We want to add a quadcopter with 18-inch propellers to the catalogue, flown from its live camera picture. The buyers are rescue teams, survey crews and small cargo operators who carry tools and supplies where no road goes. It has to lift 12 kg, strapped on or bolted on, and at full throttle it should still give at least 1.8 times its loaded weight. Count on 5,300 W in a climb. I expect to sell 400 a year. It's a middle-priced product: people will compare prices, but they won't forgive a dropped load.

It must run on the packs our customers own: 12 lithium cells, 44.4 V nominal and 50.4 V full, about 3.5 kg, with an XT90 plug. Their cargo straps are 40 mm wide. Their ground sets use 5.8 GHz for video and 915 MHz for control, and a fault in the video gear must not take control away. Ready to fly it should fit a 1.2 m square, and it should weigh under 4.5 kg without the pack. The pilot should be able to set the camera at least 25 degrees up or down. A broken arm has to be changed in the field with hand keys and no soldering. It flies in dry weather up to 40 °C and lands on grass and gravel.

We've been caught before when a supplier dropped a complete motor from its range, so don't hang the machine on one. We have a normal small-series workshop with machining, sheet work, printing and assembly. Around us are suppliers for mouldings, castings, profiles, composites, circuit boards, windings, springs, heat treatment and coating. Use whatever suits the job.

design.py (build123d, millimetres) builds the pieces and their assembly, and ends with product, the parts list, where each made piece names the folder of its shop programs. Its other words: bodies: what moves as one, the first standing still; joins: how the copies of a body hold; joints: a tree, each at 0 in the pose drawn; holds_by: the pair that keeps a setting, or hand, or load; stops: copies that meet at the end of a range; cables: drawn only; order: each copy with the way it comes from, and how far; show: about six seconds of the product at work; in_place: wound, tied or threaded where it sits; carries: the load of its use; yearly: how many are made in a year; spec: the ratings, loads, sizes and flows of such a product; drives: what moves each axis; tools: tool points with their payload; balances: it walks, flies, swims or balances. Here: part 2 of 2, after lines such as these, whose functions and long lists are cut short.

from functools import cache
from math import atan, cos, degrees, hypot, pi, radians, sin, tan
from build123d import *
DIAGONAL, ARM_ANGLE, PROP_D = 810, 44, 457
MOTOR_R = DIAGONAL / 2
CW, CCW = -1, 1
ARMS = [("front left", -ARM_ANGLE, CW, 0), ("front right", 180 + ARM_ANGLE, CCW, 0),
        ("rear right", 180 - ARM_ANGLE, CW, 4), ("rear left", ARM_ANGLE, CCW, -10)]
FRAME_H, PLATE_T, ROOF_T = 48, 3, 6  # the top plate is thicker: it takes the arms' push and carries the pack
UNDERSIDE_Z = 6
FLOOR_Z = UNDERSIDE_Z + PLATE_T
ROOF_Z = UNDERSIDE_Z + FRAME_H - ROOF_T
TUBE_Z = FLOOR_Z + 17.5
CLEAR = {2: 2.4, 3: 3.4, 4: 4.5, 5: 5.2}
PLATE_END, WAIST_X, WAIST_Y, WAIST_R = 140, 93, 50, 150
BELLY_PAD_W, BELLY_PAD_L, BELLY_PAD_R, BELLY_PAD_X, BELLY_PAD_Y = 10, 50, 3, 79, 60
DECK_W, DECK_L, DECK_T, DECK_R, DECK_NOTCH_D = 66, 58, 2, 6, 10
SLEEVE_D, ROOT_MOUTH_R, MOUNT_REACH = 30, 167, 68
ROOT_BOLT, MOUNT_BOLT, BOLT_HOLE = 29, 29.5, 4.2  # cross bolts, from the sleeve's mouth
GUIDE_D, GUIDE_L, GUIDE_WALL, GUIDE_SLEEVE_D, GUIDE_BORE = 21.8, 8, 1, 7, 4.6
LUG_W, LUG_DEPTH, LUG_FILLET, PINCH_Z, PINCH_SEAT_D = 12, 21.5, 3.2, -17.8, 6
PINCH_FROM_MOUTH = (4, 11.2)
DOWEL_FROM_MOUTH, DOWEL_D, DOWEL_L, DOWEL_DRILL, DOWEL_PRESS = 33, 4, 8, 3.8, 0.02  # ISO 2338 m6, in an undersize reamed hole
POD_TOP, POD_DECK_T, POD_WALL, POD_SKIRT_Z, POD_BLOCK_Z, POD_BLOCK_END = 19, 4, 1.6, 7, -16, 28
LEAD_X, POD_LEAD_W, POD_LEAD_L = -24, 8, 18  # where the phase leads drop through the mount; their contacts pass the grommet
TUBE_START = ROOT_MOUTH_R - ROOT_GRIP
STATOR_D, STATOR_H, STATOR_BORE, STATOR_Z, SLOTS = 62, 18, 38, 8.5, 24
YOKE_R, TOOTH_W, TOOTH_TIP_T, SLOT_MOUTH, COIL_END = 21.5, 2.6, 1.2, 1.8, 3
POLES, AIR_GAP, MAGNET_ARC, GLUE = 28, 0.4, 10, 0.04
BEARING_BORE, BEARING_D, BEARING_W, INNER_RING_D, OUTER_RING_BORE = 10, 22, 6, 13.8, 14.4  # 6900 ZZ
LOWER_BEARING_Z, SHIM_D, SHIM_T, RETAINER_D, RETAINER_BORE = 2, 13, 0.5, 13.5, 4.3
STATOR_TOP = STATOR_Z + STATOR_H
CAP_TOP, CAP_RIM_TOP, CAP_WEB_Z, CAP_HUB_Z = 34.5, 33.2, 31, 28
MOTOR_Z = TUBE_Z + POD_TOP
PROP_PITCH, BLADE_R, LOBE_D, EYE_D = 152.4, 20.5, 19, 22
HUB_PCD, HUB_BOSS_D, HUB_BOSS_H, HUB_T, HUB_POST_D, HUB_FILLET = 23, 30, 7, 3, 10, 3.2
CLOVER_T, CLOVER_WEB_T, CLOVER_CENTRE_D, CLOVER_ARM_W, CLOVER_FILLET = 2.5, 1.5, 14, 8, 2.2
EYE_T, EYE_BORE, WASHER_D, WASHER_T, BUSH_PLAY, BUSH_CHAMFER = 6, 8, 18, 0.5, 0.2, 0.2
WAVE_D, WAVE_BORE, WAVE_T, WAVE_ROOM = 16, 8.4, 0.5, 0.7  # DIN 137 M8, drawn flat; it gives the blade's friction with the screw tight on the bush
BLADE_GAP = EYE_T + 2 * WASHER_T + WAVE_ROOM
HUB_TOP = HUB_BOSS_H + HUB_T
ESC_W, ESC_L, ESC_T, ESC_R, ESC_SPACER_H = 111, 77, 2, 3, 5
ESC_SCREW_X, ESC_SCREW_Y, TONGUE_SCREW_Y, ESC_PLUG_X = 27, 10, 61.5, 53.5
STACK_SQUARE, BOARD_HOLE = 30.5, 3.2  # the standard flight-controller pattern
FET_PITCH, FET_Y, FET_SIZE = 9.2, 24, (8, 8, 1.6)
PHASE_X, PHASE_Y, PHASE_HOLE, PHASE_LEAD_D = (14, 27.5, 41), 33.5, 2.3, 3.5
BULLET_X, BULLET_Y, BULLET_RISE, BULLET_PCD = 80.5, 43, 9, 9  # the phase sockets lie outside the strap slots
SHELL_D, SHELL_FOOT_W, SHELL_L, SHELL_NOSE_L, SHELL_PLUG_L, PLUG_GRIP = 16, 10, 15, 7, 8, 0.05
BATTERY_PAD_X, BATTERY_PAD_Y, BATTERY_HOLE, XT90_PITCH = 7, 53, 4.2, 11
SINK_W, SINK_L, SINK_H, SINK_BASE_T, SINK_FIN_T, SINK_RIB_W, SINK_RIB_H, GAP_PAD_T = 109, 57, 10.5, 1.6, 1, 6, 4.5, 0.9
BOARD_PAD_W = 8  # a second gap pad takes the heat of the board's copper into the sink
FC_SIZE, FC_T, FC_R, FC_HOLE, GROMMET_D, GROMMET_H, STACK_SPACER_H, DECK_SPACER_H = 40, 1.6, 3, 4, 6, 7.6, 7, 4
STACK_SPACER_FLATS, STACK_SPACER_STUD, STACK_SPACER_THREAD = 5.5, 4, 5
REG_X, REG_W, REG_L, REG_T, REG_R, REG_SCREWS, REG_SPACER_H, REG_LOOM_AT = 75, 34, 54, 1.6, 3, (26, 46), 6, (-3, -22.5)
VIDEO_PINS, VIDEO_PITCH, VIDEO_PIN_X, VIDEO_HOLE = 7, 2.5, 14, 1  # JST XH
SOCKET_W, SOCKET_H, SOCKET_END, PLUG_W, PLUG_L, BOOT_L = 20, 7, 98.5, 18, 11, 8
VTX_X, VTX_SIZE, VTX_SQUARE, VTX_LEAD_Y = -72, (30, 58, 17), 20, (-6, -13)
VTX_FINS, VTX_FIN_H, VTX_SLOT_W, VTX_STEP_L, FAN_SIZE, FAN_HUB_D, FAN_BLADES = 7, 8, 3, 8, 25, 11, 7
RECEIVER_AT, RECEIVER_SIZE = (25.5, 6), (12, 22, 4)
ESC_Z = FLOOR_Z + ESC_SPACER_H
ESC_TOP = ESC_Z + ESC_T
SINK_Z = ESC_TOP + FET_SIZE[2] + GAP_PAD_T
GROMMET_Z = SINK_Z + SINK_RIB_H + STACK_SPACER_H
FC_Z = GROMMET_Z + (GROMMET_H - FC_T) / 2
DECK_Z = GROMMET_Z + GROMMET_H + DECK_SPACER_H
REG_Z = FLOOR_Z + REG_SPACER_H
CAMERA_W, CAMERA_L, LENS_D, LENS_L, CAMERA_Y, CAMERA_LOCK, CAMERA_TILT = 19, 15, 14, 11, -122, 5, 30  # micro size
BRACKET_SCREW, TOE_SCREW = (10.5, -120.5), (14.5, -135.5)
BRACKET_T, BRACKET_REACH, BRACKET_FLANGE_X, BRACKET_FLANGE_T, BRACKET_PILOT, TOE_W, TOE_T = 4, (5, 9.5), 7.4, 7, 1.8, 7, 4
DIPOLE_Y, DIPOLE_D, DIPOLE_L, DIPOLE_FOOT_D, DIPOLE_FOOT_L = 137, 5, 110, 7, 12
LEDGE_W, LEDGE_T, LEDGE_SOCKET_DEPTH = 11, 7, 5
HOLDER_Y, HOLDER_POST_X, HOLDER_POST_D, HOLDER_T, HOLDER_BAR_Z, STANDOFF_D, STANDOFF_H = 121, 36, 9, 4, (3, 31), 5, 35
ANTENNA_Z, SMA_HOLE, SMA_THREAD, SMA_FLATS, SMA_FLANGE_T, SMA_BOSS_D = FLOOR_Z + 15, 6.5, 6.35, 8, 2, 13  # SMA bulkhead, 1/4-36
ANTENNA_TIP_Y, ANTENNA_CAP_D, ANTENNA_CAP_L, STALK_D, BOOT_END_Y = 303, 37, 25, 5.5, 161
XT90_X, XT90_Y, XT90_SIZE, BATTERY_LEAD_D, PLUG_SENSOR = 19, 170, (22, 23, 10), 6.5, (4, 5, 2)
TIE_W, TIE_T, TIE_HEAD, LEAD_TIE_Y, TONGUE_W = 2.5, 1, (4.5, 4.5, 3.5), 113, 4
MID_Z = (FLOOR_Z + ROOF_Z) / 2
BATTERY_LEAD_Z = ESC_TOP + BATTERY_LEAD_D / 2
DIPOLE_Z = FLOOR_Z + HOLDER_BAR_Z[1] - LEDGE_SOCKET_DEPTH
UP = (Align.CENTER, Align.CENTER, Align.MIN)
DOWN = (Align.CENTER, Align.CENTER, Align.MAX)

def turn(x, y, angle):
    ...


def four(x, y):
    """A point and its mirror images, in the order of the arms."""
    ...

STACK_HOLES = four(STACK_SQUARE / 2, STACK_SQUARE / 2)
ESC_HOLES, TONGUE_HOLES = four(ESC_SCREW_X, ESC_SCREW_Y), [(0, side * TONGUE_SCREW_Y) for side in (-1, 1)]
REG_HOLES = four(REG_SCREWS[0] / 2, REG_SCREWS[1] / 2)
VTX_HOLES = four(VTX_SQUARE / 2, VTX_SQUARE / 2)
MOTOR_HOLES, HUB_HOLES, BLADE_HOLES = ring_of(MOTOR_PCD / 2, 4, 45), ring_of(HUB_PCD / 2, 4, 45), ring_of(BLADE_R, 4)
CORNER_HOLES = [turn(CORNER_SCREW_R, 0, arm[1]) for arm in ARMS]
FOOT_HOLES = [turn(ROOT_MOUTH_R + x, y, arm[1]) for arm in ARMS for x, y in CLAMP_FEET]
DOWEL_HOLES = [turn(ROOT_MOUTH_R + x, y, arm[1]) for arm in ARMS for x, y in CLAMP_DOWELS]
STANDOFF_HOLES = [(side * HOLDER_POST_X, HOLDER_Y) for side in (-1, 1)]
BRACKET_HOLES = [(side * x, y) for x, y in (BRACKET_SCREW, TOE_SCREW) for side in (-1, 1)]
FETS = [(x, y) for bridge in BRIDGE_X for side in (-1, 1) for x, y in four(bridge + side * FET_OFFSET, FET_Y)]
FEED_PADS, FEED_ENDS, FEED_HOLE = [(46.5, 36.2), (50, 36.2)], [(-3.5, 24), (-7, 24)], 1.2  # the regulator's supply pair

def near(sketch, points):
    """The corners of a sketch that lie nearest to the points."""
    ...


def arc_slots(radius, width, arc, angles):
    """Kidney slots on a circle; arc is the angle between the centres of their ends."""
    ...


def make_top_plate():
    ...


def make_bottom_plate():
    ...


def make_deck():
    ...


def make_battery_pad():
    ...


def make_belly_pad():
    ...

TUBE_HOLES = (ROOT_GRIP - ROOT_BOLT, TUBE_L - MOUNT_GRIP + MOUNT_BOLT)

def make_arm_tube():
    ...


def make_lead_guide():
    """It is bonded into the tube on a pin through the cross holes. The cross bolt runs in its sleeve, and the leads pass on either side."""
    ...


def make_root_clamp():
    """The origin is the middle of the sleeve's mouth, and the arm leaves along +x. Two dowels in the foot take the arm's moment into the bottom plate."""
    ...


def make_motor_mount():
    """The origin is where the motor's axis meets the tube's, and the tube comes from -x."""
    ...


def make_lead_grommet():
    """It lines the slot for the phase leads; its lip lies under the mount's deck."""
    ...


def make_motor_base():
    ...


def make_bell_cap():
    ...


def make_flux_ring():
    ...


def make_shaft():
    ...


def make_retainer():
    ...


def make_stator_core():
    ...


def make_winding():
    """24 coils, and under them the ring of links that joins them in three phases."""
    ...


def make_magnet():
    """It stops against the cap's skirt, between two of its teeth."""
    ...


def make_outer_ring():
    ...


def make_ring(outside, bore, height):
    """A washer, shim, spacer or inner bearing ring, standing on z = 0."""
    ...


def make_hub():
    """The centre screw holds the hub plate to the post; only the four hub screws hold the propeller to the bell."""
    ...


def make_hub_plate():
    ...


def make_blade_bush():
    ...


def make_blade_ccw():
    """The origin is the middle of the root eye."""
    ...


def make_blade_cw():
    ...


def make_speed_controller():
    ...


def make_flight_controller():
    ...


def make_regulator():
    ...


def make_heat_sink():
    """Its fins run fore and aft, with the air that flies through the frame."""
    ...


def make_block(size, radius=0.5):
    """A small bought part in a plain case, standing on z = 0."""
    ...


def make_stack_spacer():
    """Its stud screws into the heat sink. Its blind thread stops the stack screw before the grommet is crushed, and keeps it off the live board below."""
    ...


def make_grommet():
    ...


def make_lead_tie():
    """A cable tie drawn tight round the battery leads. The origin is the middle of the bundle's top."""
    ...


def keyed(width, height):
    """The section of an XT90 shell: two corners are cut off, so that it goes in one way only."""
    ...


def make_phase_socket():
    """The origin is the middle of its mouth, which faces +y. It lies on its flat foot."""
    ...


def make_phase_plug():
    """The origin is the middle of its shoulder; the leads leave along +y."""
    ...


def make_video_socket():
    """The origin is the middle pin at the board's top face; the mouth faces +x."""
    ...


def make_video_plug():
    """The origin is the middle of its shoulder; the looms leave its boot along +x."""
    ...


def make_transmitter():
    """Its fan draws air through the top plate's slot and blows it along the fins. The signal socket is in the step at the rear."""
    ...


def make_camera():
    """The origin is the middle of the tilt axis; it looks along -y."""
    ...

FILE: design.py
def make_camera_bracket():
    """The origin is on the tilt axis, in the middle of the craft. Turned over, the same piece serves the other side."""
    (screw_x, screw_y), (toe_x, toe_y), (front, back) = BRACKET_SCREW, TOE_SCREW, BRACKET_REACH
    height, cheek = ROOF_Z - FLOOR_Z, Plane.YZ.offset(CAMERA_W / 2)
    slot_play = degrees((CLEAR[2] - 2) / 2 / CAMERA_LOCK)
    with BuildPart() as part:
        with Locations((CAMERA_W / 2 + BRACKET_T, -front, 0)):
            Box(CAMERA_W / 2 + BRACKET_T - BRACKET_FLANGE_X, front + back, height, align=(Align.MAX, Align.MIN, Align.CENTER))
        fillet(part.edges().filter_by(Axis.Z), 1.5)
        Box(CAMERA_W, 4 * CAMERA_L, height - 2 * BRACKET_FLANGE_T, mode=Mode.SUBTRACT)
        with BuildSketch(cheek):
            Circle(2.2 / 2)
            add(arc_slots(CAMERA_LOCK, CLEAR[2], 2 * (CAMERA_TILT - slot_play), [0]))
        extrude(amount=BRACKET_T, mode=Mode.SUBTRACT)
        for side in (-1, 1):
            with BuildSketch(Plane.XY.offset(side * height / 2)):
                with Locations((toe_x, (toe_y + screw_y) / 2 - CAMERA_Y)):
                    SlotCenterToCenter(screw_y - toe_y, TOE_W, rotation=90)
            extrude(amount=-side * TOE_T)
            with Locations(*((x, y - CAMERA_Y, side * height / 2) for x, y in (BRACKET_SCREW, TOE_SCREW))):
                Cylinder(BRACKET_PILOT / 2, 2 * (BRACKET_FLANGE_T - 1), mode=Mode.SUBTRACT)
    return part.part


def make_dipole():
    """A sleeve dipole, standing on z = 0; its lead leaves the side of the foot."""
    with BuildPart() as part:
        Cylinder(DIPOLE_D / 2, DIPOLE_L, align=UP)
        fillet(part.edges().sort_by(Axis.Z)[-1], DIPOLE_D / 2 - 0.5)
        Cylinder(DIPOLE_FOOT_D / 2, DIPOLE_FOOT_L, align=UP)
    return part.part


def make_antenna_holder():
    """It slides over two standoffs, and carries the video jack in a hexagon pocket and the receiver's antenna on a ledge.

    The battery leads lie in two notches and are tied to the tongue between them.
    """
    (low, high), lead_z, tie_y = HOLDER_BAR_Z, BATTERY_LEAD_Z - FLOOR_Z, LEAD_TIE_Y - HOLDER_Y
    with BuildPart() as part:
        with Locations((0, 0, low)):
            Box(2 * HOLDER_POST_X, HOLDER_T, high - low, align=UP)
        with GridLocations(2 * HOLDER_POST_X, 0, 2, 1):
            Cylinder(HOLDER_POST_D / 2, ROOF_Z - FLOOR_Z, align=UP)
            Hole(STANDOFF_D / 2 + 0.15)
        with BuildSketch(Plane.XZ):
            with Locations((0, ANTENNA_Z - FLOOR_Z)):
                Circle(SMA_HOLE / 2)
            with Locations(*((XT90_X + side * XT90_PITCH / 2, lead_z / 2) for side in (-1, 1))):
                SlotCenterToCenter(lead_z, BATTERY_LEAD_D + 0.4, rotation=90)
            with Locations((-HOLDER_POST_X / 2 - 1, (low + high) / 2)):
                RectangleRounded(HOLDER_POST_X / 2, high - low - 10, 4)
        extrude(amount=HOLDER_T, both=True, mode=Mode.SUBTRACT)
        with BuildSketch(Plane.XZ.offset(HOLDER_T / 2)):
            with Locations((0, ANTENNA_Z - FLOOR_Z)):
                Circle(SMA_BOSS_D / 2)
                RegularPolygon(SMA_FLATS / 2 + 0.1, 6, major_radius=False, mode=Mode.SUBTRACT)
        extrude(amount=SMA_FLANGE_T)
        with BuildSketch(Plane.XY.offset(high)):
            Rectangle(LEDGE_W, DIPOLE_Y - HOLDER_Y, align=(Align.CENTER, Align.MIN))
            with Locations((0, DIPOLE_Y - HOLDER_Y)):
                Circle(LEDGE_W / 2)
        extrude(amount=-LEDGE_T)
        with Locations((0, DIPOLE_Y - HOLDER_Y, high)):
            Hole(DIPOLE_FOOT_D / 2 + 0.1, LEDGE_SOCKET_DEPTH)
        with Locations((XT90_X, 0, low)):
            Box(TONGUE_W, -tie_y - TIE_W, high - low, align=(Align.CENTER, Align.MAX, Align.MIN))
        with Locations((XT90_X, tie_y, lead_z)):
            Box(TONGUE_W, 3 * TIE_W, BATTERY_LEAD_D + 2 * TIE_T)
            Box(TONGUE_W, TIE_W + 0.4, BATTERY_LEAD_D + 2 * TIE_T, mode=Mode.SUBTRACT)
            Box(TONGUE_W, TIE_W + 0.4, BATTERY_LEAD_D)
    return part.part


SMA_L, SMA_NUT_T, SMA_BACK = 12, 2, 9


def make_sma_jack():
    """The origin is the face that bears on the holder; the thread points along +z."""
    with BuildPart() as part:
        with BuildSketch():
            RegularPolygon(SMA_FLATS / 2, 6, major_radius=False)
        extrude(amount=-SMA_FLANGE_T)
        Cylinder(2.2, SMA_BACK, align=DOWN)
        Cylinder(SMA_THREAD / 2, SMA_L, align=UP)
    return part.part


def make_nut(size, flats, height, collar=0):
    with BuildPart() as part:
        with BuildSketch():
            RegularPolygon(flats / 2, 6, major_radius=False, rotation=30)
        extrude(amount=height)
        if collar:
            Cylinder(flats / 2 - 0.4, height + collar, align=UP)
        Hole(size / 2)
    return part.part


ANTENNA_Y = HOLDER_Y - HOLDER_T / 2 + SMA_L - 4


def make_antenna():
    """The origin is the mouth of its SMA nut; the stalk runs along +z."""
    tip, boot, r, stalk = ANTENNA_TIP_Y - ANTENNA_Y, BOOT_END_Y - ANTENNA_Y, ANTENNA_CAP_D / 2, STALK_D / 2
    rim = tip - ANTENNA_CAP_L
    with BuildPart() as part:
        with BuildSketch(Plane.XZ) as sketch:
            Polygon((0, 4), (SMA_THREAD / 2, 4), (SMA_THREAD / 2, 0), (4, 0), (4, 10), (3.6, 11), (4.2, boot - 14), (4.2, boot - 8), (stalk, boot), (stalk, rim - 8), (4.6, rim - 6),
                    (4.6, rim), (r + 0.8, rim + 1), (r - 4, tip - 1), (0, tip), align=None)
            fillet(near(sketch, [(r, rim)]), 4)
            fillet(near(sketch, [(r - 4, tip)]), 9)
        revolve(axis=Axis.Z)
    return part.part


def make_battery_plug():
    """XT90: the origin is the middle of the end that the leads enter, and the mouth faces +y."""
    width, length, height = XT90_SIZE
    mouth = Plane((0, length, 0), x_dir=(-1, 0, 0), z_dir=(0, 1, 0))
    with BuildPart() as part:
        extrude(mouth * keyed(width, height), -length)
        extrude(mouth * keyed(width - 2, height - 2), -12, mode=Mode.SUBTRACT)
        with BuildSketch(mouth.offset(-12)):
            with GridLocations(XT90_PITCH, 0, 2, 1):
                Circle(4.5 / 2)
        extrude(amount=10)
    return part.part


def make_standoff(height, thread):
    with BuildPart() as part:
        Cylinder(STANDOFF_D / 2, height, align=UP)
        Cylinder(3 / 2, thread, align=UP, mode=Mode.SUBTRACT)
        with Locations((0, 0, height)):
            Cylinder(3 / 2, thread, align=DOWN, mode=Mode.SUBTRACT)
    return part.part


def make_dowel():
    with BuildPart() as part:
        Cylinder(DOWEL_D / 2, DOWEL_L, align=UP)
        chamfer(part.edges().filter_by(GeomType.CIRCLE), DOWEL_D / 10)
    return part.part


# ======== Screws: head diameter, head height, key
CAP_HEADS = {2: (3.8, 2, 1.5), 3: (5.5, 3, 2.5), 4: (7, 4, 3)}
BUTTON_HEADS = {2.2: (4, 1.6, 1.3), 3: (5.7, 1.65, 2), 4: (7.6, 2.2, 2.5), 5: (9.5, 2.75, 3), 6: (10.5, 3.3, 4)}


@cache
def make_screw(size, length, button=False):
    d, h, key = (BUTTON_HEADS if button else CAP_HEADS)[size]
    with BuildPart() as part:
        with BuildSketch(Plane.XZ):
            with BuildLine():
                Polyline((0, h), (0, -length), (0.38 * size, -length), (size / 2, 0.12 * size - length), (size / 2, 0), (d / 2, 0))
                if button:
                    Line((d / 2, 0), (d / 2, 0.15 * h))
                    RadiusArc((d / 2, 0.15 * h), (0.22 * d, h), -0.6 * d)
                    Line((0.22 * d, h), (0, h))
                else:
                    Polyline((d / 2, 0), (d / 2, 0.9 * h), (0.45 * d, h), (0, h))
            make_face()
        revolve(axis=Axis.Z)
        with BuildSketch(Plane.XY.offset(h)):
            RegularPolygon(key / 2, 6, major_radius=False)
        extrude(amount=-0.58 * h, mode=Mode.SUBTRACT)
    return part.part


# ======== Places
FLIP = Rot(180, 0, 0)
ARM_AT = [Rot(0, 0, heading) * Pos(0, 0, TUBE_Z) for _, heading, _, _ in ARMS]
CLAMP_AT = [arm * Pos(ROOT_MOUTH_R, 0, 0) for arm in ARM_AT]
MOUNT_AT = [arm * Pos(MOTOR_R, 0, 0) for arm in ARM_AT]
MOTOR_AT = [mount * Pos(0, 0, POD_TOP) for mount in MOUNT_AT]
AXES = [turn(MOTOR_R, 0, heading) for _, heading, _, _ in ARMS]
BELL_AT = [Pos(x, y, MOTOR_Z) * Rot(0, 0, arm[3]) for (x, y), arm in zip(AXES, ARMS)]
HUB_AT = [bell * Pos(0, 0, CAP_TOP) for bell in BELL_AT]
ROOT_AT = [[hub * Rot(0, 0, 90 * i) * Pos(BLADE_R, 0, HUB_TOP) for i in range(4)] for hub in HUB_AT]
BEARING_AT = [motor * Pos(0, 0, z) for motor in MOTOR_AT for z in (LOWER_BEARING_Z, STATOR_TOP - BEARING_W)]
PINCH_AT = [*(clamp * Pos(-x, LUG_W / 2, PINCH_Z) * Rot(-90, 0, 0) for clamp in CLAMP_AT for x in PINCH_FROM_MOUTH),
            *(mount * Pos(x - MOUNT_REACH, -LUG_W / 2, PINCH_Z) * Rot(90, 0, 0) for mount in MOUNT_AT for x in PINCH_FROM_MOUTH)]
BOLT_AT = [*(clamp * Pos(-ROOT_BOLT, 0, FLOOR_Z - TUBE_Z) * FLIP for clamp in CLAMP_AT),
           *(mount * Pos(MOUNT_BOLT - MOUNT_REACH, 0, POD_BLOCK_Z) * FLIP for mount in MOUNT_AT)]
PHASE_AT = [Pos(x, y, FLOOR_Z + BULLET_RISE) * Rot(0, 0, 0 if y > 0 else 180) for x, y in four(BULLET_X, BULLET_Y + SHELL_L)]
CAMERA_AT = Pos(0, CAMERA_Y, MID_Z)
SMA_AT = Pos(0, HOLDER_Y - HOLDER_T / 2, ANTENNA_Z) * Rot(-90, 0, 0)
VIDEO_Z = REG_Z + REG_T + SOCKET_H / 2
CORNER_WASHER_T = 1.6

if __name__ == "__main__":
    tube, clamp, mount, lead_grommet = make_arm_tube(), make_root_clamp(), make_motor_mount(), make_lead_grommet()
    guide, dowel, belly_pad = make_lead_guide(), make_dowel(), make_belly_pad()
    base, core, winding, cap, flux_ring, magnet, shaft = make_motor_base(), make_stator_core(), make_winding(), make_bell_cap(), make_flux_ring(), make_magnet(), make_shaft()
    outer_ring, inner_ring = make_outer_ring(), make_ring(INNER_RING_D, BEARING_BORE, BEARING_W)
    shim, retainer = make_ring(SHIM_D, BEARING_BORE + 0.1, SHIM_T), make_retainer()
    hub, hub_plate, bush, blade_cw, blade_ccw = make_hub(), make_hub_plate(), make_blade_bush(), make_blade_cw(), make_blade_ccw()
    blade_washer, wave_washer = make_ring(WASHER_D, EYE_BORE + 0.1, WASHER_T), make_ring(WAVE_D, WAVE_BORE, WAVE_T)
    locknut, corner_washer = make_nut(5, 8, 4.7, 1.5), make_ring(12, 6.4, CORNER_WASHER_T)
    fet, gap_pad, board_pad = make_block(FET_SIZE, 0.2), make_block((SINK_W, FET_SIZE[1], GAP_PAD_T)), make_block((SINK_W, BOARD_PAD_W, SINK_Z - ESC_TOP))
    esc_spacer, sink_spacer, deck_spacer, reg_spacer = (make_ring(6, BOARD_HOLE, h) for h in (ESC_SPACER_H, SINK_Z - ESC_TOP, DECK_SPACER_H, REG_SPACER_H))
    stack_spacer, grommet, phase_socket, phase_plug = make_stack_spacer(), make_grommet(), make_phase_socket(), make_phase_plug()
    bracket, standoff, board_nut = make_camera_bracket(), make_standoff(STANDOFF_H, 8), make_nut(3, 5.5, 2.4, 1.6)
    roots = [root for rotor in ROOT_AT for root in rotor]
    assembly = Compound(children=[
        Pos(0, 0, UNDERSIDE_Z) * make_bottom_plate(),  # Bottom plate-1
        Pos(0, 0, ROOF_Z) * make_top_plate(),  # Top plate-1
        Pos(0, 0, ROOF_Z + ROOF_T) * make_battery_pad(),  # Battery pad-1
        *[Pos(x, y, 0) * belly_pad for x, y in four(BELLY_PAD_X, BELLY_PAD_Y)],  # Belly pad
        *[Pos(x, y, ROOF_Z + ROOF_T + i * CORNER_WASHER_T) * corner_washer for i in range(2) for x, y in CORNER_HOLES],  # Corner washer
        *[Pos(x, y, ROOF_Z + ROOF_T + 2 * CORNER_WASHER_T) * make_screw(6, 16, True) for x, y in CORNER_HOLES],  # Corner screw
        *[place * clamp for place in CLAMP_AT],  # Root clamp
        *[Pos(x, y, UNDERSIDE_Z) * dowel for x, y in DOWEL_HOLES],  # Dowel
        *[Pos(x, y, UNDERSIDE_Z) * FLIP * make_screw(3, 8, True) for x, y in FOOT_HOLES + STANDOFF_HOLES + [(VTX_X + x, y) for x, y in VTX_HOLES]],  # Plate screw
        *[place * Pos(TUBE_START, 0, 0) * tube for place in ARM_AT],  # Arm tube
        *[place * Pos(TUBE_START + x, 0, 0) * guide for place in ARM_AT for x in TUBE_HOLES],  # Lead guide
        *[place * mount for place in MOUNT_AT],  # Motor mount
        *[place * Pos(LEAD_X, 0, -POD_DECK_T) * lead_grommet for place in MOTOR_AT],  # Lead grommet
        *[place * make_screw(3, 12) for place in PINCH_AT],  # Pinch screw
        *[place * make_screw(4, 35) for place in BOLT_AT],  # Cross bolt
        *[place * base for place in MOTOR_AT],  # Motor base
        *[place * Pos(x, y, -POD_DECK_T) * FLIP * make_screw(4, 10, True) for place in MOTOR_AT for x, y in MOTOR_HOLES],  # Motor screw
        *[place * core for place in MOTOR_AT],  # Stator core
        *[place * winding for place in MOTOR_AT],  # Stator winding
        *[place * outer_ring for place in BEARING_AT],  # Bearing outer ring
        *[place * inner_ring for place in BEARING_AT],  # Bearing inner ring
        *[place * cap for place in BELL_AT],  # Bell cap
        *[place * flux_ring for place in BELL_AT],  # Flux ring
        *[place * Rot(0, 0, 360 * i / POLES) * magnet for place in BELL_AT for i in range(POLES)],  # Magnet
        *[place * shaft for place in BELL_AT],  # Shaft
        *[place * Pos(0, 0, STATOR_TOP) * shim for place in BELL_AT],  # Shim
        *[place * retainer for place in BELL_AT],  # Retainer
        *[place * FLIP * make_screw(4, 8, True) for place in BELL_AT],  # End screw
        *[place * hub for place in HUB_AT],  # Hub
        *[place * Pos(x, y, HUB_TOP) * make_screw(3, 16) for place in HUB_AT for x, y in HUB_HOLES],  # Hub screw
        *[place * Pos(0, 0, HUB_TOP + BLADE_GAP) * hub_plate for place in HUB_AT],  # Hub plate
        *[place * Pos(0, 0, HUB_TOP + BLADE_GAP + CLOVER_WEB_T) * make_screw(3, 8, True) for place in HUB_AT],  # Centre screw
        *[root * Pos(0, 0, WASHER_T + EYE_T / 2) * blade_cw for rotor, arm in zip(ROOT_AT, ARMS) if arm[2] == CW for root in rotor],  # Blade CW
        *[root * Pos(0, 0, WASHER_T + EYE_T / 2) * blade_ccw for rotor, arm in zip(ROOT_AT, ARMS) if arm[2] == CCW for root in rotor],  # Blade CCW
        *[root * bush for root in roots],  # Blade bush
        *[root * Pos(0, 0, z) * blade_washer for root in roots for z in (0, WASHER_T + EYE_T)],  # Blade washer
        *[root * Pos(0, 0, BLADE_GAP - WAVE_ROOM) * wave_washer for root in roots],  # Wave washer
        *[root * Pos(0, 0, BLADE_GAP + CLOVER_T) * make_screw(5, 20, True) for root in roots],  # Blade screw
        *[root * Pos(0, 0, -HUB_T) * FLIP * locknut for root in roots],  # Blade locknut
        Pos(0, 0, ESC_Z) * make_speed_controller(),  # Speed controller-1
        *[Pos(x, y, ESC_TOP) * fet for x, y in FETS],  # Transistor
        *[Pos(0, side * FET_Y, SINK_Z - GAP_PAD_T) * gap_pad for side in (-1, 1)],  # Thermal pad
        Pos(0, 0, ESC_TOP) * board_pad,  # Board pad-1
        Pos(0, 0, SINK_Z) * make_heat_sink(),  # Heat sink-1
        *[Pos(x, y, FLOOR_Z) * esc_spacer for x, y in ESC_HOLES + TONGUE_HOLES],  # Controller spacer
        *[Pos(x, y, ESC_TOP) * sink_spacer for x, y in ESC_HOLES],  # Sink spacer
        *[Pos(x, y, UNDERSIDE_Z) * FLIP * make_screw(3, 18, True) for x, y in ESC_HOLES + TONGUE_HOLES + [(REG_X + x, y) for x, y in REG_HOLES]],  # Board screw
        *[Pos(x, y, ESC_TOP) * board_nut for x, y in TONGUE_HOLES],  # Controller nut
        *[place * phase_socket for place in PHASE_AT],  # Phase socket
        *[place * phase_plug for place in PHASE_AT],  # Phase plug
        *[Pos(x, y, SINK_Z + SINK_RIB_H) * stack_spacer for x, y in STACK_HOLES],  # Stack spacer
        Pos(0, 0, FC_Z) * make_flight_controller(),  # Flight controller-1
        *[Pos(x, y, GROMMET_Z) * grommet for x, y in STACK_HOLES],  # Grommet
        *[Pos(x, y, GROMMET_Z + GROMMET_H) * deck_spacer for x, y in STACK_HOLES],  # Deck spacer
        Pos(0, 0, DECK_Z) * make_deck(),  # Deck-1
        *[Pos(x, y, DECK_Z + DECK_T) * make_screw(3, 18, True) for x, y in STACK_HOLES],  # Stack screw
        Pos(*RECEIVER_AT, DECK_Z + DECK_T) * make_block(RECEIVER_SIZE, 1.5),  # Receiver-1
        Pos(REG_X, 0, REG_Z) * make_regulator(),  # Regulator-1
        *[Pos(REG_X + x, y, FLOOR_Z) * reg_spacer for x, y in REG_HOLES],  # Regulator spacer
        *[Pos(REG_X + x, y, REG_Z + REG_T) * board_nut for x, y in REG_HOLES],  # Regulator nut
        Pos(REG_X + VIDEO_PIN_X, 0, REG_Z + REG_T) * make_video_socket(),  # Video socket-1
        Pos(SOCKET_END, 0, VIDEO_Z) * make_video_plug(),  # Video plug-1
        Pos(VTX_X, 0, FLOOR_Z) * make_transmitter(),  # Video transmitter-1
        CAMERA_AT * make_camera(),  # Camera-1
        *[CAMERA_AT * Rot(0, angle, 0) * bracket for angle in (0, 180)],  # Camera bracket
        *[CAMERA_AT * Pos(side * (CAMERA_W / 2 + BRACKET_T), y, 0) * Rot(0, side * 90, 0) * make_screw(2, 8) for side in (1, -1) for y in (0, CAMERA_LOCK)],  # Camera screw
        *[place * make_screw(2.2, 8, True) for place in [Pos(x, y, UNDERSIDE_Z) * FLIP for x, y in BRACKET_HOLES] + [Pos(x, y, ROOF_Z + PLATE_T) for x, y in BRACKET_HOLES[:2]]],  # Bracket screw
        Pos(0, DIPOLE_Y, DIPOLE_Z) * make_dipole(),  # Receiver antenna-1
        *[Pos(x, y, FLOOR_Z) * standoff for x, y in STANDOFF_HOLES],  # Standoff
        Pos(0, HOLDER_Y, FLOOR_Z) * make_antenna_holder(),  # Antenna holder-1
        Pos(XT90_X, LEAD_TIE_Y, BATTERY_LEAD_Z + BATTERY_LEAD_D / 2) * make_lead_tie(),  # Lead tie-1
        SMA_AT * make_sma_jack(),  # Antenna jack-1
        SMA_AT * Pos(0, 0, HOLDER_T) * make_nut(SMA_THREAD, SMA_FLATS, SMA_NUT_T),  # Antenna nut-1
        Pos(0, ANTENNA_Y, ANTENNA_Z) * Rot(-90, 0, 0) * make_antenna(),  # Video antenna-1
        Pos(XT90_X, XT90_Y, XT90_SIZE[2] / 2) * make_battery_plug(),  # Battery plug-1
        Pos(XT90_X, XT90_Y + PLUG_SENSOR[1] / 2, XT90_SIZE[2]) * make_block(PLUG_SENSOR),  # Plug sensor-1
    ])

# ======== Product
def copies(name, count, first=1):
    return [f"{name}-{i}" for i in range(first, first + count)]


def of_arm(k, name, count=1):
    """The copies of a piece that belong to arm k."""
    return copies(name, count, k * count + 1)


def blades(k):
    return of_arm(k // 2, "Blade CW" if ARMS[k][2] == CW else "Blade CCW", 4)


def rotor_body(k):
    counts = {"Bell cap": 1, "Flux ring": 1, "Magnet": POLES, "Shaft": 1, "Shim": 1, "Retainer": 1, "End screw": 1, "Bearing inner ring": 2, "Hub": 1, "Hub screw": 4,
              "Hub plate": 1, "Centre screw": 1, "Blade bush": 4, "Blade washer": 8, "Wave washer": 4, "Blade screw": 4, "Blade locknut": 4}
    return [name for piece, count in counts.items() for name in of_arm(k, piece, count)] + blades(k)


def arm_joins(k):
    n = k + 1
    return [[f"Arm tube-{n}", f"Root clamp-{n}", "clamp"], [f"Arm tube-{n}", f"Motor mount-{n}", "clamp"],
            *([name, f"Arm tube-{n}", "glue"] for name in of_arm(k, "Lead guide", 2)), *([name, f"Root clamp-{n}", "press"] for name in of_arm(k, "Dowel", 2)),
            [f"Lead grommet-{n}", f"Motor mount-{n}", "glue"], [f"Stator core-{n}", f"Motor base-{n}", "glue"], [f"Shaft-{n}", f"Bell cap-{n}", "press"],
            *([name, f"Flux ring-{n}", "glue"] for name in of_arm(k, "Magnet", POLES)),
            # Thin rings bear only a light press, so they go in with retaining compound.
            *([f"Flux ring-{n}", f"Bell cap-{n}", join] for join in ("press", "glue")),
            *([name, f"Motor base-{n}", join] for name in of_arm(k, "Bearing outer ring", 2) for join in ("press", "glue")),
            *([name, f"Shaft-{n}", "press"] for name in of_arm(k, "Bearing inner ring", 2)),  # a js5 push fit; shim, retainer and balls locate the rings
            [f"Phase socket-{n}", "Bottom plate-1", "glue"],
            [f"Phase plug-{n}", f"Phase socket-{n}", "press"]]  # it is held by its sprung contacts and pulls out by hand


ABOVE, BELOW = [0, 0, 1], [0, 0, -1]


def put(names, way=None, travel=None):
    step = {"put": [names] if isinstance(names, str) else names}
    return step | {"from": way, "travel": travel} if way else step


def across(k, x, y):
    """A direction given along (x) and across (y) arm k."""
    return [*turn(x, y, ARMS[k][1]), 0]


def build_arm(k):
    n, outer, inner = k + 1, of_arm(k, "Bearing outer ring", 2), of_arm(k, "Bearing inner ring", 2)
    guides = of_arm(k, "Lead guide", 2)
    # The bell is balanced on its shaft, with putty inside the cap, before it goes into the base.
    # The shaft is pressed into the upper bearing while the lower seat is empty: a tube through that seat backs the inner ring.
    # The lower bearing follows under a sleeve that bears on both its rings, with the base gripped by its foot and the shaft's pilot on the anvil.
    return [{"group": f"bell {n}", "steps": [put(f"Bell cap-{n}"), put(f"Shaft-{n}", ABOVE, 40), put(f"Flux ring-{n}", BELOW, 40),
                                             put(of_arm(k, "Magnet", POLES), BELOW, 30), put(f"Shim-{n}", BELOW, 30)]},
            {"group": f"motor {n}", "steps": [put(f"Motor base-{n}"), put([outer[1], inner[1]], ABOVE, 15),
                                              put([f"Stator core-{n}", f"Stator winding-{n}"], ABOVE, 30), put(f"@bell {n}", ABOVE, 35),
                                              put([outer[0], inner[0]], BELOW, 15), put(f"Retainer-{n}", BELOW, 10), put(f"End screw-{n}", BELOW, 15)]},
            {"group": f"tube {n}", "steps": [put(f"Arm tube-{n}"), put(guides[0], across(k, -1, 0), 25), put(guides[1], across(k, 1, 0), 25)]},
            {"group": f"clamp {n}", "steps": [put(f"Root clamp-{n}"), put(of_arm(k, "Dowel", 2), BELOW, 15)]},
            {"group": f"arm {n}", "steps": [put(f"Motor mount-{n}"), put(f"Lead grommet-{n}", BELOW, 45), put(f"@motor {n}", ABOVE, 15), put(of_arm(k, "Motor screw", 4), BELOW, 45),
                                            put(f"@tube {n}", across(k, -1, 0), 45), put(of_arm(k + 4, "Cross bolt"), BELOW, 45),
                                            put(of_arm(k + 4, "Pinch screw", 2), across(k, 0, -1), 45)]}]


def fit_arm(k):
    return [put(f"@arm {k + 1}", across(k, 1, 0), 50), put(of_arm(k, "Cross bolt"), BELOW, 45), put(of_arm(k, "Pinch screw", 2), across(k, 0, 1), 25),
            put(f"Phase plug-{k + 1}", [0, 1 if k > 1 else -1, 0], 10)]


def fit_propeller(k):
    n, washers = k + 1, of_arm(k, "Blade washer", 8)
    # The blades are matched by weight, and the propeller is balanced on a mandrel in its pilot bore.
    return [{"group": f"propeller {n}", "steps": [put(f"Hub-{n}"), put(of_arm(k, "Blade bush", 4), ABOVE, 15), put(washers[::2], ABOVE, 15), put(blades(k), ABOVE, 25),
                                                  put(washers[1::2], ABOVE, 15), put(of_arm(k, "Wave washer", 4), ABOVE, 15), put(f"Hub plate-{n}", ABOVE, 15),
                                                  put(f"Centre screw-{n}", ABOVE, 15), put(of_arm(k, "Blade screw", 4), ABOVE, 25), put(of_arm(k, "Blade locknut", 4), BELOW, 15)]},
            put(f"@propeller {n}", ABOVE, 25), put(of_arm(k, "Hub screw", 4), ABOVE, 30)]


def cable(d, finish, *points, last="frame"):
    """Each point is x, y, z, the cable's heading in plan, and its climb if it has one."""
    way = lambda heading, climb=0: [*turn(cos(radians(climb)), 0, heading), sin(radians(climb))]
    return {"d": d, "finish": finish, "through": [[last if point is points[-1] else "frame", list(point[:3]), way(*point[3:])] for point in points]}


def in_quarter(k, points):
    """A cable's points, mirrored from the quarter of +x and +y into that of arm k."""
    sx, sy = four(1, 1)[k]
    return [(sx * x, sy * y, z, sy * (heading if sx > 0 else 180 - heading), *climb) for x, y, z, heading, *climb in points]


def contact(i, y):
    across_shell, up = turn(BULLET_PCD / 2, 0, 210 + 120 * i)
    return BULLET_X + across_shell, y, FLOOR_Z + BULLET_RISE + up, 90


def phase_tail(k, i):
    """From a pad of the speed controller, along the lane between heat sink and strap slot, to the socket."""
    x, z = PHASE_X[-1 - i], ESC_TOP + BEND_R + 4 * i
    return cable(PHASE_LEAD_D, "black rubber", *in_quarter(k, [(x, PHASE_Y, ESC_TOP, 0, 90), (x + z - ESC_TOP, PHASE_Y, z, 0), TAIL_TURNS[i], contact(i, BULLET_Y)]))

def phase_lead(k, i):
    """From the plug along the tube, through both lead guides, and up through the mount to the winding."""
    on_arm = lambda r, v, z, climb=0: (*turn(r, v, ARM_ANGLE), TUBE_Z + z, ARM_ANGLE, climb)
    drop, v, z = IN_TUBE[i]
    return cable(PHASE_LEAD_D, "black rubber", *in_quarter(k, [
        contact(i, BULLET_Y + SHELL_L + SHELL_PLUG_L), *(on_arm(TUBE_START + x, v, z) for x in (TUBE_HOLES[0] - GUIDE_L / 2, TUBE_HOLES[1])),
        on_arm(MOTOR_R + LEAD_X, drop, POD_TOP - POD_DECK_T, 90), on_arm(MOTOR_R + LEAD_X, drop, POD_TOP + STATOR_Z - COIL_END - 0.5, 90)]))


def battery_lead(side, finish):
    pad, x, z = side * BATTERY_PAD_X, XT90_X + side * XT90_PITCH / 2, BATTERY_LEAD_Z
    return cable(BATTERY_LEAD_D, finish, (pad, BATTERY_PAD_Y, z, 90), (pad, TONGUE_SCREW_Y, z, 90), (x, LEAD_TIE_Y - 4, z, 90), (x, HOLDER_Y + 4, z, 90), (x, XT90_Y, XT90_SIZE[2] / 2, 90))


def camera_loom(i):
    """From the plug at the waist in a loop to the front, round the outer end of the strap slot, to the back of the camera."""
    s = 3 * i
    return cable(3, "black rubber", (BOOT_X, 1.5 + s, VIDEO_Z + 1.6, 0), (133 + s, -13, 25, -90), (121 + s / 2, -29 - s, 28, -155), (WAIST_X + 2, -35 - s, 35, -170, 10),
                 (77 + s, -50 - s / 2, LOOM_Z, -115), (55 + s / 2, -71 - s, LOOM_Z, -150), (14 + s / 2, -90 - s, 36, -145, -10), (s - 1.5, CAMERA_Y + CAMERA_L / 2, MID_Z, -90), last="camera")


def transmitter_loom(i, *rest):
    """From the plug at the waist in a loop to the rear, and across the craft between the stack and the strap slots."""
    s = 3 * i
    return cable(3, "black rubber", (BOOT_X, -1.5 - s, VIDEO_Z - 1.6, 0), (129 + s, 12, 18, 90), (117 + s / 2, 29 + s, 24, 155, 15), (WAIST_X, 35 + s, 35, 180, 20),
                 (65, PHASE_Y + s, LOOM_Z, 180), (-45, PHASE_Y + s, LOOM_Z, 180), *rest)


def control_lead(i, finish):
    """One of three twin leads from the regulator, under the top plate's slot, to the flight controller."""
    s, (x, y) = 2 * i, REG_LOOM_AT
    return cable(1.2, finish, (REG_X + x + s, y, REG_TOP + 4.5, 90, 90), (REG_X - 1 + s, -6 + 4 * s, 30 + s, 100, 15), (56, 6 + 5 * s, FC_LEAD_Z + s, 190), (FC_EDGE + 8, s, FC_LEAD_Z, 180), (FC_EDGE, s, FC_LEAD_Z, 180))


def made(folder, material, finish):
    return {"folder": folder, "material": material, "finish": finish}


def bought(name, finish, **more):
    return {"bought": name, "finish": finish, **more}


def tapped(d, pitch, start, end, male=False):
    return {"male": male, "d": d, "pitch": pitch, "from": list(start), "to": list(end)}


LAMINATE, ALLOY, ANODISED, DARK_STEEL, BRIGHT = "phenolic laminate", "aluminium 6061-T6", "#232325 anodised aluminium", "blackened steel", "stainless steel"
STATOR = "wound stator 62 x 18 for a brushless motor, 24 slots, 200 rpm/V, 60 V 63 A, with three 14 AWG leads"
BOOT_X, VTX_SIDE, VTX_LEAD_Z = SOCKET_END + PLUG_L + BOOT_L, VTX_X - VTX_SIZE[0] / 2, FLOOR_Z + 5
BEND_R, LOOM_Z, DIPOLE_LEAD_Z = 11, FLOOR_Z + 32, DIPOLE_Z + DIPOLE_FOOT_L - 3
# Each phase lead: where it leaves the winding, and how it lies across and up the tube. Each tail: where it turns out of its lane.
IN_TUBE = [(0, 5.6, -3.5), (-4.2, -6, -3), (4.4, 6.4, 1.5)]
TAIL_TURNS = [(67, 32, FLOOR_Z + 12, 0, -30), (76, 31, FLOOR_Z + 17, -5, -40), (76, 30, FLOOR_Z + 23, 20, -45)]
FEED_TURNS = [(58, 29, FLOOR_Z + 17, 5, -5), (60, 28, FLOOR_Z + 15, -55, 0)]
FC_EDGE, FC_LEAD_Z, REG_TOP, RECEIVER_Z = FC_SIZE / 2, FC_Z + FC_T + 1.5, REG_Z + REG_T, DECK_Z + DECK_T + 2
RECEIVER_END = RECEIVER_AT[1] + RECEIVER_SIZE[1] / 2
X, Y, NX, NY = [1, 0, 0], [0, 1, 0], [-1, 0, 0], [0, -1, 0]

product = {
    "name": "18-inch FPV heavy-lift quadcopter",
    "yearly": 400,
    "pieces": {
        "Bottom plate": made("bottom_plate", LAMINATE, "#3a3b3e plastic"),
        "Top plate": made("top_plate", LAMINATE, "#58595d plastic"),
        "Deck": made("deck", LAMINATE, "#77787c plastic"),
        "Battery pad": made("battery_pad", "rubber EPDM", "black rubber"),
        "Belly pad": made("belly_pad", "rubber EPDM", "black rubber"),
        "Arm tube": made("arm_tube", LAMINATE, "#303033 plastic"),
        "Lead guide": made("lead_guide", "PA12", "black plastic"),
        "Root clamp": made("root_clamp", ALLOY, ANODISED),
        "Motor mount": made("motor_mount", ALLOY, ANODISED),
        "Motor base": made("motor_base", ALLOY, ANODISED),
        "Bell cap": made("bell_cap", ALLOY, ANODISED),
        "Flux ring": made("flux_ring", "mild steel S235", DARK_STEEL),
        "Shaft": made("shaft", "stainless steel 420", BRIGHT),
        "Retainer": made("retainer", "stainless steel 303", BRIGHT),
        "Hub": made("hub", "aluminium 7075-T6", ANODISED),
        "Hub plate": made("hub_plate", "aluminium 7075-T6", "#3c3c3f anodised aluminium"),
        "Blade CW": made("blade_cw", "PA6-GF30", "#3c3c3f plastic"),
        "Blade CCW": made("blade_ccw", "PA6-GF30", "#3c3c3f plastic"),
        "Blade bush": made("blade_bush", "stainless steel 303", BRIGHT),
        "Speed controller": made("speed_controller", "FR4", "black"),
        "Flight controller": made("flight_controller", "FR4", "blue"),
        "Regulator": made("regulator", "FR4", "green"),
        "Heat sink": made("heat_sink", "aluminium 6063-T6", "aluminium"),
        "Camera bracket": made("camera_bracket", "PA12", "black plastic"),
        "Antenna holder": made("antenna_holder", "PA12", "black plastic"),
        "Stator core": bought(STATOR, "dark grey paint", material="steel", grams=139),
        "Stator winding": bought(STATOR, "copper", material="copper", grams=55),
        "Magnet": bought("neodymium arc magnet N45SH 18 x 5.6 x 2", "nickel", material="steel", grams=1.5),
        "Bearing outer ring": {"bought": "BEARING 6900"},
        "Bearing inner ring": {"bought": "BEARING 6900"},  # balls and shields are drawn with the outer ring
        "Shim": bought("shim washer 10 x 13 x 0.5", BRIGHT, material="stainless steel", grams=0.2),  # picked from 0.4 to 0.6 for a light preload
        "Blade washer": bought("nylon friction washer 8 x 18 x 0.5", "black plastic", material="PA6", grams=0.1),
        "Wave washer": bought("DIN137 M8", DARK_STEEL),
        "Dowel": bought("ISO2338 4x8", BRIGHT),
        "Blade screw": bought("ISO7380 M5x20", BRIGHT),
        "Blade locknut": bought("ISO7040 M5", BRIGHT),
        "Centre screw": bought("ISO7380 M3x8 with thread lock", BRIGHT),
        "Hub screw": bought("ISO4762 M3x16 with thread lock", DARK_STEEL),
        "End screw": bought("ISO7380 M4x8 with thread lock", BRIGHT),
        "Motor screw": bought("ISO7380 M4x10 with thread lock", DARK_STEEL),
        "Cross bolt": bought("ISO4762 M4x35 with thread lock", DARK_STEEL),
        "Pinch screw": bought("ISO4762 M3x12 with thread lock", DARK_STEEL),
        "Plate screw": bought("ISO7380 M3x8 with thread lock", DARK_STEEL),
        "Board screw": bought("ISO7380 M3x18 with thread lock", DARK_STEEL),
        "Stack screw": bought("ISO7380 M3x18 with thread lock", DARK_STEEL),
        "Corner screw": bought("ISO7380 M6x16 with thread lock", DARK_STEEL),
        "Corner washer": bought("ISO7089 M6", DARK_STEEL),
        "Camera screw": bought("ISO4762 M2x8 with nylon patch", DARK_STEEL),  # DIN 267-28; it goes dry into the camera's ABS case
        "Bracket screw": bought("TAPPING 2.2x8", BRIGHT),
        "Regulator nut": bought("ISO10511 M3", BRIGHT),
        "Controller nut": bought("ISO10511 M3", BRIGHT),
        "Controller spacer": bought("nylon spacer 3.2 x 6 x 5", "black plastic", material="PA6", grams=0.1),
        "Stack spacer": bought("hexagon aluminium spacer M3, male-female, 5.5 x 7 with a 4 mm stud", ANODISED, material="aluminium", grams=0.45,
                               threads=[tapped(3, 0.5, (0, 0, 0), (0, 0, -STACK_SPACER_STUD), male=True),
                                        tapped(3, 0.5, (0, 0, STACK_SPACER_H), (0, 0, STACK_SPACER_H - STACK_SPACER_THREAD))]),
        "Sink spacer": bought("nylon spacer 3.2 x 6 x 2.5", "black plastic", material="PA6", grams=0.05),
        "Deck spacer": bought("nylon spacer 3.2 x 6 x 4", "black plastic", material="PA6", grams=0.1),
        "Regulator spacer": bought("nylon spacer 3.2 x 6 x 6", "black plastic", material="PA6", grams=0.15),
        "Standoff": bought("round aluminium standoff M3, 5 x 35", ANODISED, material="aluminium", grams=1.6,
                           threads=[tapped(3, 0.5, (0, 0, 0), (0, 0, 8)), tapped(3, 0.5, (0, 0, STANDOFF_H), (0, 0, STANDOFF_H - 8))]),
        "Grommet": bought("silicone damping grommet M3 for a 4 mm hole", "blue rubber", material="silicone", grams=0.2),  # drawn as squeezed by a tenth, where thread lock holds the stack screws
        "Lead grommet": bought("oval silicone cable grommet for an 18 x 8 slot", "black rubber", material="silicone", grams=0.2),
        "Lead tie": bought("nylon cable tie, 2.5 wide", "black plastic", material="PA6", grams=0.15),
        "Transistor": bought("MOSFET SQJQ184E, 80 V, 1.4 milliohm, 175 C", "black plastic", material="plastic", grams=0.35),
        "Thermal pad": bought("soft insulating thermal gap pad, 6 W/mK, 1 thick, cut to 109 x 8", "light blue rubber", material="silicone", grams=2.7),  # drawn as squeezed
        "Board pad": bought("soft insulating thermal gap pad, 6 W/mK, 3 thick, cut to 109 x 8", "light blue rubber", material="silicone", grams=8.1),  # drawn as squeezed
        "Phase socket": bought("three-pole cable socket with 4 mm gold-plated bullets, 70 A, 100 A peak", "black plastic", material="PA6", grams=5.5),
        "Phase plug": bought("three-pole cable plug with 4 mm gold-plated bullets, 70 A, 100 A peak", "black plastic", material="PA6", grams=5),
        "Video socket": bought("JST XH board socket, 7 poles, 3 A", "white plastic", material="PA6", grams=0.8),
        "Video plug": bought("JST XH plug with boot, 7 poles, 3 A", "black plastic", material="PVC", grams=2.5),
        "Battery plug": bought("XT90 plug, 90 A, for a pack with an anti-spark socket", "#f2c12e plastic", material="PA6", grams=8),
        "Plug sensor": bought("thermistor 10 kiloohm in a flat case, with a twin lead", "black plastic", material="plastic", grams=0.3),
        "Receiver": bought("radio receiver 915 MHz, 5 V 0.5 W", "white plastic", material="plastic", grams=2),
        "Receiver antenna": bought("sleeve dipole antenna 915 MHz, 110 long", "black plastic", material="PVC", grams=6),
        "Video transmitter": bought("video transmitter 5.8 GHz with 5 W output, 9 to 36 V, 20 W, in a finned case with a 25 mm fan", "aluminium", material="aluminium", grams=45,
                                    threads=[tapped(3, 0.5, (x, y, 0), (x, y, 6)) for x, y in VTX_HOLES]),
        "Camera": bought("FPV camera 19 mm, 1500 lines, 5 to 36 V, 1 W", "black plastic", material="ABS", grams=9,
                         threads=[tapped(2, 0.4, (side * CAMERA_W / 2, y, 0), (side * (CAMERA_W / 2 - 5), y, 0)) for side in (-1, 1) for y in (0, CAMERA_LOCK)]),
        "Antenna jack": bought("SMA bulkhead jack", "gold", material="brass", grams=3, threads=[tapped(SMA_THREAD, 0.706, (0, 0, 0), (0, 0, SMA_L), male=True)]),
        "Antenna nut": bought("SMA panel nut 1/4-36", "gold", material="brass", grams=0.4, threads=[tapped(SMA_THREAD, 0.706, (0, 0, 0), (0, 0, SMA_NUT_T))]),
        "Video antenna": bought("circularly polarised antenna 5.8 GHz, SMA", "#2a2a2c plastic", material="ABS", grams=18, threads=[tapped(SMA_THREAD, 0.706, (0, 0, 0), (0, 0, 4))]),
    },
    "bodies": {"frame": ["Bottom plate-1"], **{f"{arm[0]} rotor": rotor_body(k) for k, arm in enumerate(ARMS)}, "camera": ["Camera-1", *copies("Camera screw", 4)]},
    "joins": [*(join for k in range(4) for join in arm_joins(k)),
              *([name, "Speed controller-1", "solder"] for name in copies("Transistor", len(FETS))),
              *([name, "Heat sink-1", "glue"] for name in [*copies("Thermal pad", 2), "Board pad-1"]),
              *([name, "Bottom plate-1", "glue"] for name in copies("Belly pad", 4)), ["Receiver antenna-1", "Antenna holder-1", "glue"],
              ["Battery pad-1", "Top plate-1", "glue"], ["Receiver-1", "Deck-1", "glue"],  # the pads are self-adhesive; receiver and phase sockets sit on tape
              ["Plug sensor-1", "Battery plug-1", "glue"],
              ["Video socket-1", "Regulator-1", "solder"], ["Video plug-1", "Video socket-1", "press"]],  # the plug holds by its catch and pulls out by hand
    "joints": [*({"name": name, "type": "hinge", "on": "frame", "moves": f"{name} rotor", "at": [*AXES[k], MOTOR_Z + STATOR_Z + STATOR_H / 2], "axis": [0, 0, 1]}
                 for k, (name, _, _, _) in enumerate(ARMS)),
               {"name": "camera tilt", "type": "hinge", "on": "frame", "moves": "camera", "at": [0, CAMERA_Y, MID_Z], "axis": [-1, 0, 0],
                "range": [-CAMERA_TILT, CAMERA_TILT], "holds_by": ["Camera screw-2", "Camera bracket-1"]}],
    "stops": [{"joint": "camera tilt", "at": side * CAMERA_TILT, "between": ["Camera screw-2", "Camera bracket-1"]} for side in (-1, 1)],
    # 0.048 N m an ampere: 31 A rated and 63 A peak. With a 3.5 kg pack and 12 kg of payload a rotor hovers at 5,300 rpm and 1.3 N m.
    # At full throttle it turns 7,500 rpm, takes 2.7 N m and lifts 98 N, so the four lift twice the take-off weight.
    "drives": [{"joint": arm[0], "by": [f"Stator core-{k + 1}", f"Flux ring-{k + 1}"], "rated": 1.5, "peak": 3, "speed": 7500 * 6, "brake": False} for k, arm in enumerate(ARMS)],
    # The payload is drawn up against the belly pads by the user's straps, which pass through the four long slots of both plates,
    # or its cradle is bolted to the four M5 threads under the root clamps.
    "tools": [{"on": "Bottom plate-1", "at": [0, 0, UNDERSIDE_Z], "payload_kg": 12}],
    "balances": True,
    "carries": [{"on": ["Top plate-1"], "newtons": 70 + 235}, {"on": copies("Root clamp", 4), "newtons": 235}],  # at full thrust: pack and payload in straps; a bolted payload
    # Rails
    #   battery 44.4 V (50.4 V full): 12-cell pack, XT90 plug, 8 AWG pair, speed controller; 80 A in a loaded hover; the pack is not part of the product
    #     ten polymer capacitors (1200 uF, 34 A of ripple) and two surge diodes hold it under 60 V; all converters on it bear 100 V
    #     six shunts sense it by a Kelvin pair; the limiter allows 230 A for two seconds, 120 A for a minute's climb, and then the plug's 90 A; no main fuse, which would drop the craft
    #     a thermistor on the plug brings the limit down to 90 A sooner if it runs hot; the flight controller warns the pilot to land at 43 V
    #   video 24 V, 1 A: regulator, behind its own 1 A fuse; for the transmitter with its fan, and the camera
    #   control 5 V, 1 A: regulator, behind its own 0.5 A fuse; for the receiver and the flight controller, which makes its own 3.3 V
    #     both come from a 22 AWG pair and a 5 A fuse on the speed controller
    #   12 V, 1 A and 3.3 V: made on the speed controller, for its gate drivers and processors
    #   spare 5 V, 0.5 A: made on the speed controller and fused; two diodes on the flight controller take whichever 5 V is there
    # Loads and inputs
    #   each motor: one three-phase bridge with a thermistor that eases the throttle from 110 C, 14 AWG tails, bullet plug, three 14 AWG leads in the tube; no brake, no encoder
    #     the bridges lose 22 W in a loaded hover and 38 W at 120 A, into the heat sink: half through the transistors' tops, half through the board's copper
    #   speed controller: four throttle signals, voltage and current sense and the spare 5 V by a flat cable to the flight controller
    #   flight controller: supply, video and transmitter control by three twin leads from the regulator; gyro and barometer are on it
    #   camera and transmitter: a supply loom and a signal loom each, from the plug at the waist; coaxial lead to the video antenna
    #   receiver: two twin leads to the flight controller, coaxial lead to its dipole at the tail
    #   stop: radio arming switch and link-loss failsafe; pulling the XT90 cuts all drives
    # No lead crosses a strap slot: they pass between the slots, or round their outer ends.
    "cables": [
        *(lead(k, i) for lead in (phase_tail, phase_lead) for k in range(4) for i in range(3)),
        battery_lead(-1, "black rubber"), battery_lead(1, "red rubber"),
        # The plug sensor's lead runs between the battery leads and under the antenna holder to the speed controller.
        cable(1.2, "white rubber", (XT90_X, XT90_Y, XT90_SIZE[2] + PLUG_SENSOR[2] / 2, -90), (XT90_X, HOLDER_Y, FLOOR_Z + HOLDER_BAR_Z[0] / 2, -90),
              (XT90_X, TONGUE_SCREW_Y, ESC_Z - 1.5, -90)),
        camera_loom(0), camera_loom(1),
        transmitter_loom(0, (-70, 25, LOOM_Z - 1, 210, -20), (VTX_X - 8, (VTX_SIZE[1] - VTX_STEP_L) / 2, FLOOR_Z + VTX_SIZE[2] - VTX_FIN_H, 270, -90)),
        transmitter_loom(1, (-72, 36.5, LOOM_Z, 180), (-WAIST_X, 39, 36, 178, -20), (-117, 37, 27, 195, -15), (-130, 19, 23, 270), (-115, -4, 16, 325), (VTX_SIDE, VTX_LEAD_Y[1], VTX_LEAD_Z, 0)),
        cable(3, "black rubber", (VTX_SIDE, VTX_LEAD_Y[0], VTX_LEAD_Z + 2, 180), (-114, 1, 21, 150), (-127, 17, 28, 90), (-112, 32, 31, 10), (-WAIST_X - 2, 34, 30, 8),
              (-80, 50, 32, 70), (-54, 74, 36, 30), (-16, 88, 28, 35, -10), (0, HOLDER_Y - HOLDER_T / 2 - SMA_BACK, ANTENNA_Z, 90)),
        *(cable(1.6, finish, (*pad, ESC_TOP, 0, 90), bend, (REG_X + x, y, REG_TOP, 0, -90))
          for pad, bend, (x, y), finish in zip(FEED_PADS, FEED_TURNS, FEED_ENDS, ("red rubber", "black rubber"))),
        cable(1, "white plastic", (ESC_PLUG_X, 0, ESC_Z - 1.5, 0), (ESC_W / 2 + 1.2, 0, ESC_Z + 1.7, 0, 90), (ESC_W / 2 + 1.2, 0, FC_Z - 4.7, 0, 90), (ESC_PLUG_X, 0, FC_Z - 1.5, 180), (FC_EDGE, 0, FC_Z - 1.5, 180)),
        *(control_lead(i, finish) for i, finish in ((-1, "red rubber"), (0, "white rubber"), (1, "black rubber"))),
        *(cable(1.4, finish, (x - 3, FC_EDGE, FC_LEAD_Z, 90), (0, 28 - x, DECK_Z, 15, 50), (11, 28 - x, RECEIVER_Z, -5), (RECEIVER_AT[0] - 3 - x, RECEIVER_END, RECEIVER_Z, -90))
          for x, finish in ((-0.8, "red rubber"), (0.8, "white rubber"))),
        # The dipole's stock lead is longer than its way, and the slack lies in a loop behind the rear arm.
        cable(1.8, "red rubber", (RECEIVER_AT[0] + 3.5, RECEIVER_END, RECEIVER_Z, 90), (23, 42, DIPOLE_LEAD_Z + 0.5, 90), (54, 68, 38, 35), (69, 114, 36, 90), (60, 129, 36, 180), (51, 118, 37, 260),
              (36, 106, 41, 180), (10, 106, DIPOLE_LEAD_Z, 180), (0, 117, DIPOLE_LEAD_Z, 90), (0, DIPOLE_Y - DIPOLE_FOOT_D / 2, DIPOLE_LEAD_Z, 90)),
    ],
    # The bullets stay on the motor's leads; they pass grommet and guides one by one and then click into the plug's shell, which is listed after the arms
    "order": [
        *(step for k in range(4) for step in build_arm(k)),
        {"group": "speed controller", "steps": [put("Speed controller-1"), put(copies("Transistor", len(FETS)), ABOVE, 10)]},
        {"group": "heat sink", "steps": [put("Heat sink-1"), put([*copies("Thermal pad", 2), "Board pad-1"], BELOW, 10)]},
        {"group": "flight controller", "steps": [put("Flight controller-1"), put(copies("Grommet", 4), ABOVE, 10)]},
        {"group": "regulator", "steps": [put("Regulator-1"), put("Video socket-1", ABOVE, 10)]},
        {"group": "nose", "steps": [put("Camera-1"), put("Camera bracket-1", X, 20), put(copies("Camera screw", 2), X, 15),
                                    put("Camera bracket-2", NX, 40), put(copies("Camera screw", 2, 3), NX, 40)]},
        {"group": "tail", "steps": [put("Antenna holder-1"), put("Antenna jack-1", NY, 20), put("Antenna nut-1", Y, 25), put("Receiver antenna-1", ABOVE, 15)]},
        put("Bottom plate-1"), *(put(f"@clamp {n}", ABOVE, 20) for n in range(1, 5)), put(copies("Standoff", 2) + ["Video transmitter-1"], ABOVE, 20),
        put(copies("Plate screw", 22), BELOW, 15), put(copies("Controller spacer", 6) + copies("Regulator spacer", 4), ABOVE, 45), put("@speed controller", ABOVE, 45),
        put(copies("Sink spacer", 4), ABOVE, 40), put("@heat sink", ABOVE, 40), put("@regulator", ABOVE, 40), put(copies("Board screw", 10), BELOW, 25),
        put(copies("Regulator nut", 4) + copies("Controller nut", 2) + copies("Phase socket", 4) + copies("Stack spacer", 4), ABOVE, 40), put(copies("Belly pad", 4), BELOW, 10),
        put("@flight controller", ABOVE, 30), put(copies("Deck spacer", 4), ABOVE, 20), put("Deck-1", ABOVE, 20), put(copies("Stack screw", 4), ABOVE, 35),
        put("Receiver-1", ABOVE, 15), put("@nose", ABOVE, 45), put(copies("Bracket screw", 4), BELOW, 15), put("@tail", ABOVE, 45),
        {"put": ["Lead tie-1"], "in_place": "tied"}, put("Battery plug-1", Y, 30), put("Plug sensor-1", ABOVE, 15), put("Video plug-1", X, 15),
        *(step for k in range(4) for step in fit_arm(k)),
        put("Top plate-1", ABOVE, DIPOLE_L), put(copies("Corner washer", 4), ABOVE, 40), put(copies("Corner washer", 4, 5), ABOVE, 40), put(copies("Corner screw", 4) + copies("Bracket screw", 2, 5), ABOVE, 40),
        put("Battery pad-1", ABOVE, 40), put("Video antenna-1", Y, 25),
        *(step for k in range(4) for step in fit_propeller(k)),
    ],
    "show": [{"move": {"camera tilt": 20}, "seconds": 0.8},
             {"move": {name: sense * 360 for name, _, sense, _ in ARMS}, "seconds": 1.5},
             {"move": {name: sense * 2520 for name, _, sense, _ in ARMS}, "seconds": 3, "steady": True},
             {"move": {name: sense * 2880 for name, _, sense, _ in ARMS}, "seconds": 1.2}],
    "spec": {"grams": 4150,
             "volts": 44.4, "watts": 5300,  # in a climb
             "loads": [{"on": "Hub-1", "newtons": 98, "way": ABOVE}]},  # full thrust; the four arms are alike
}
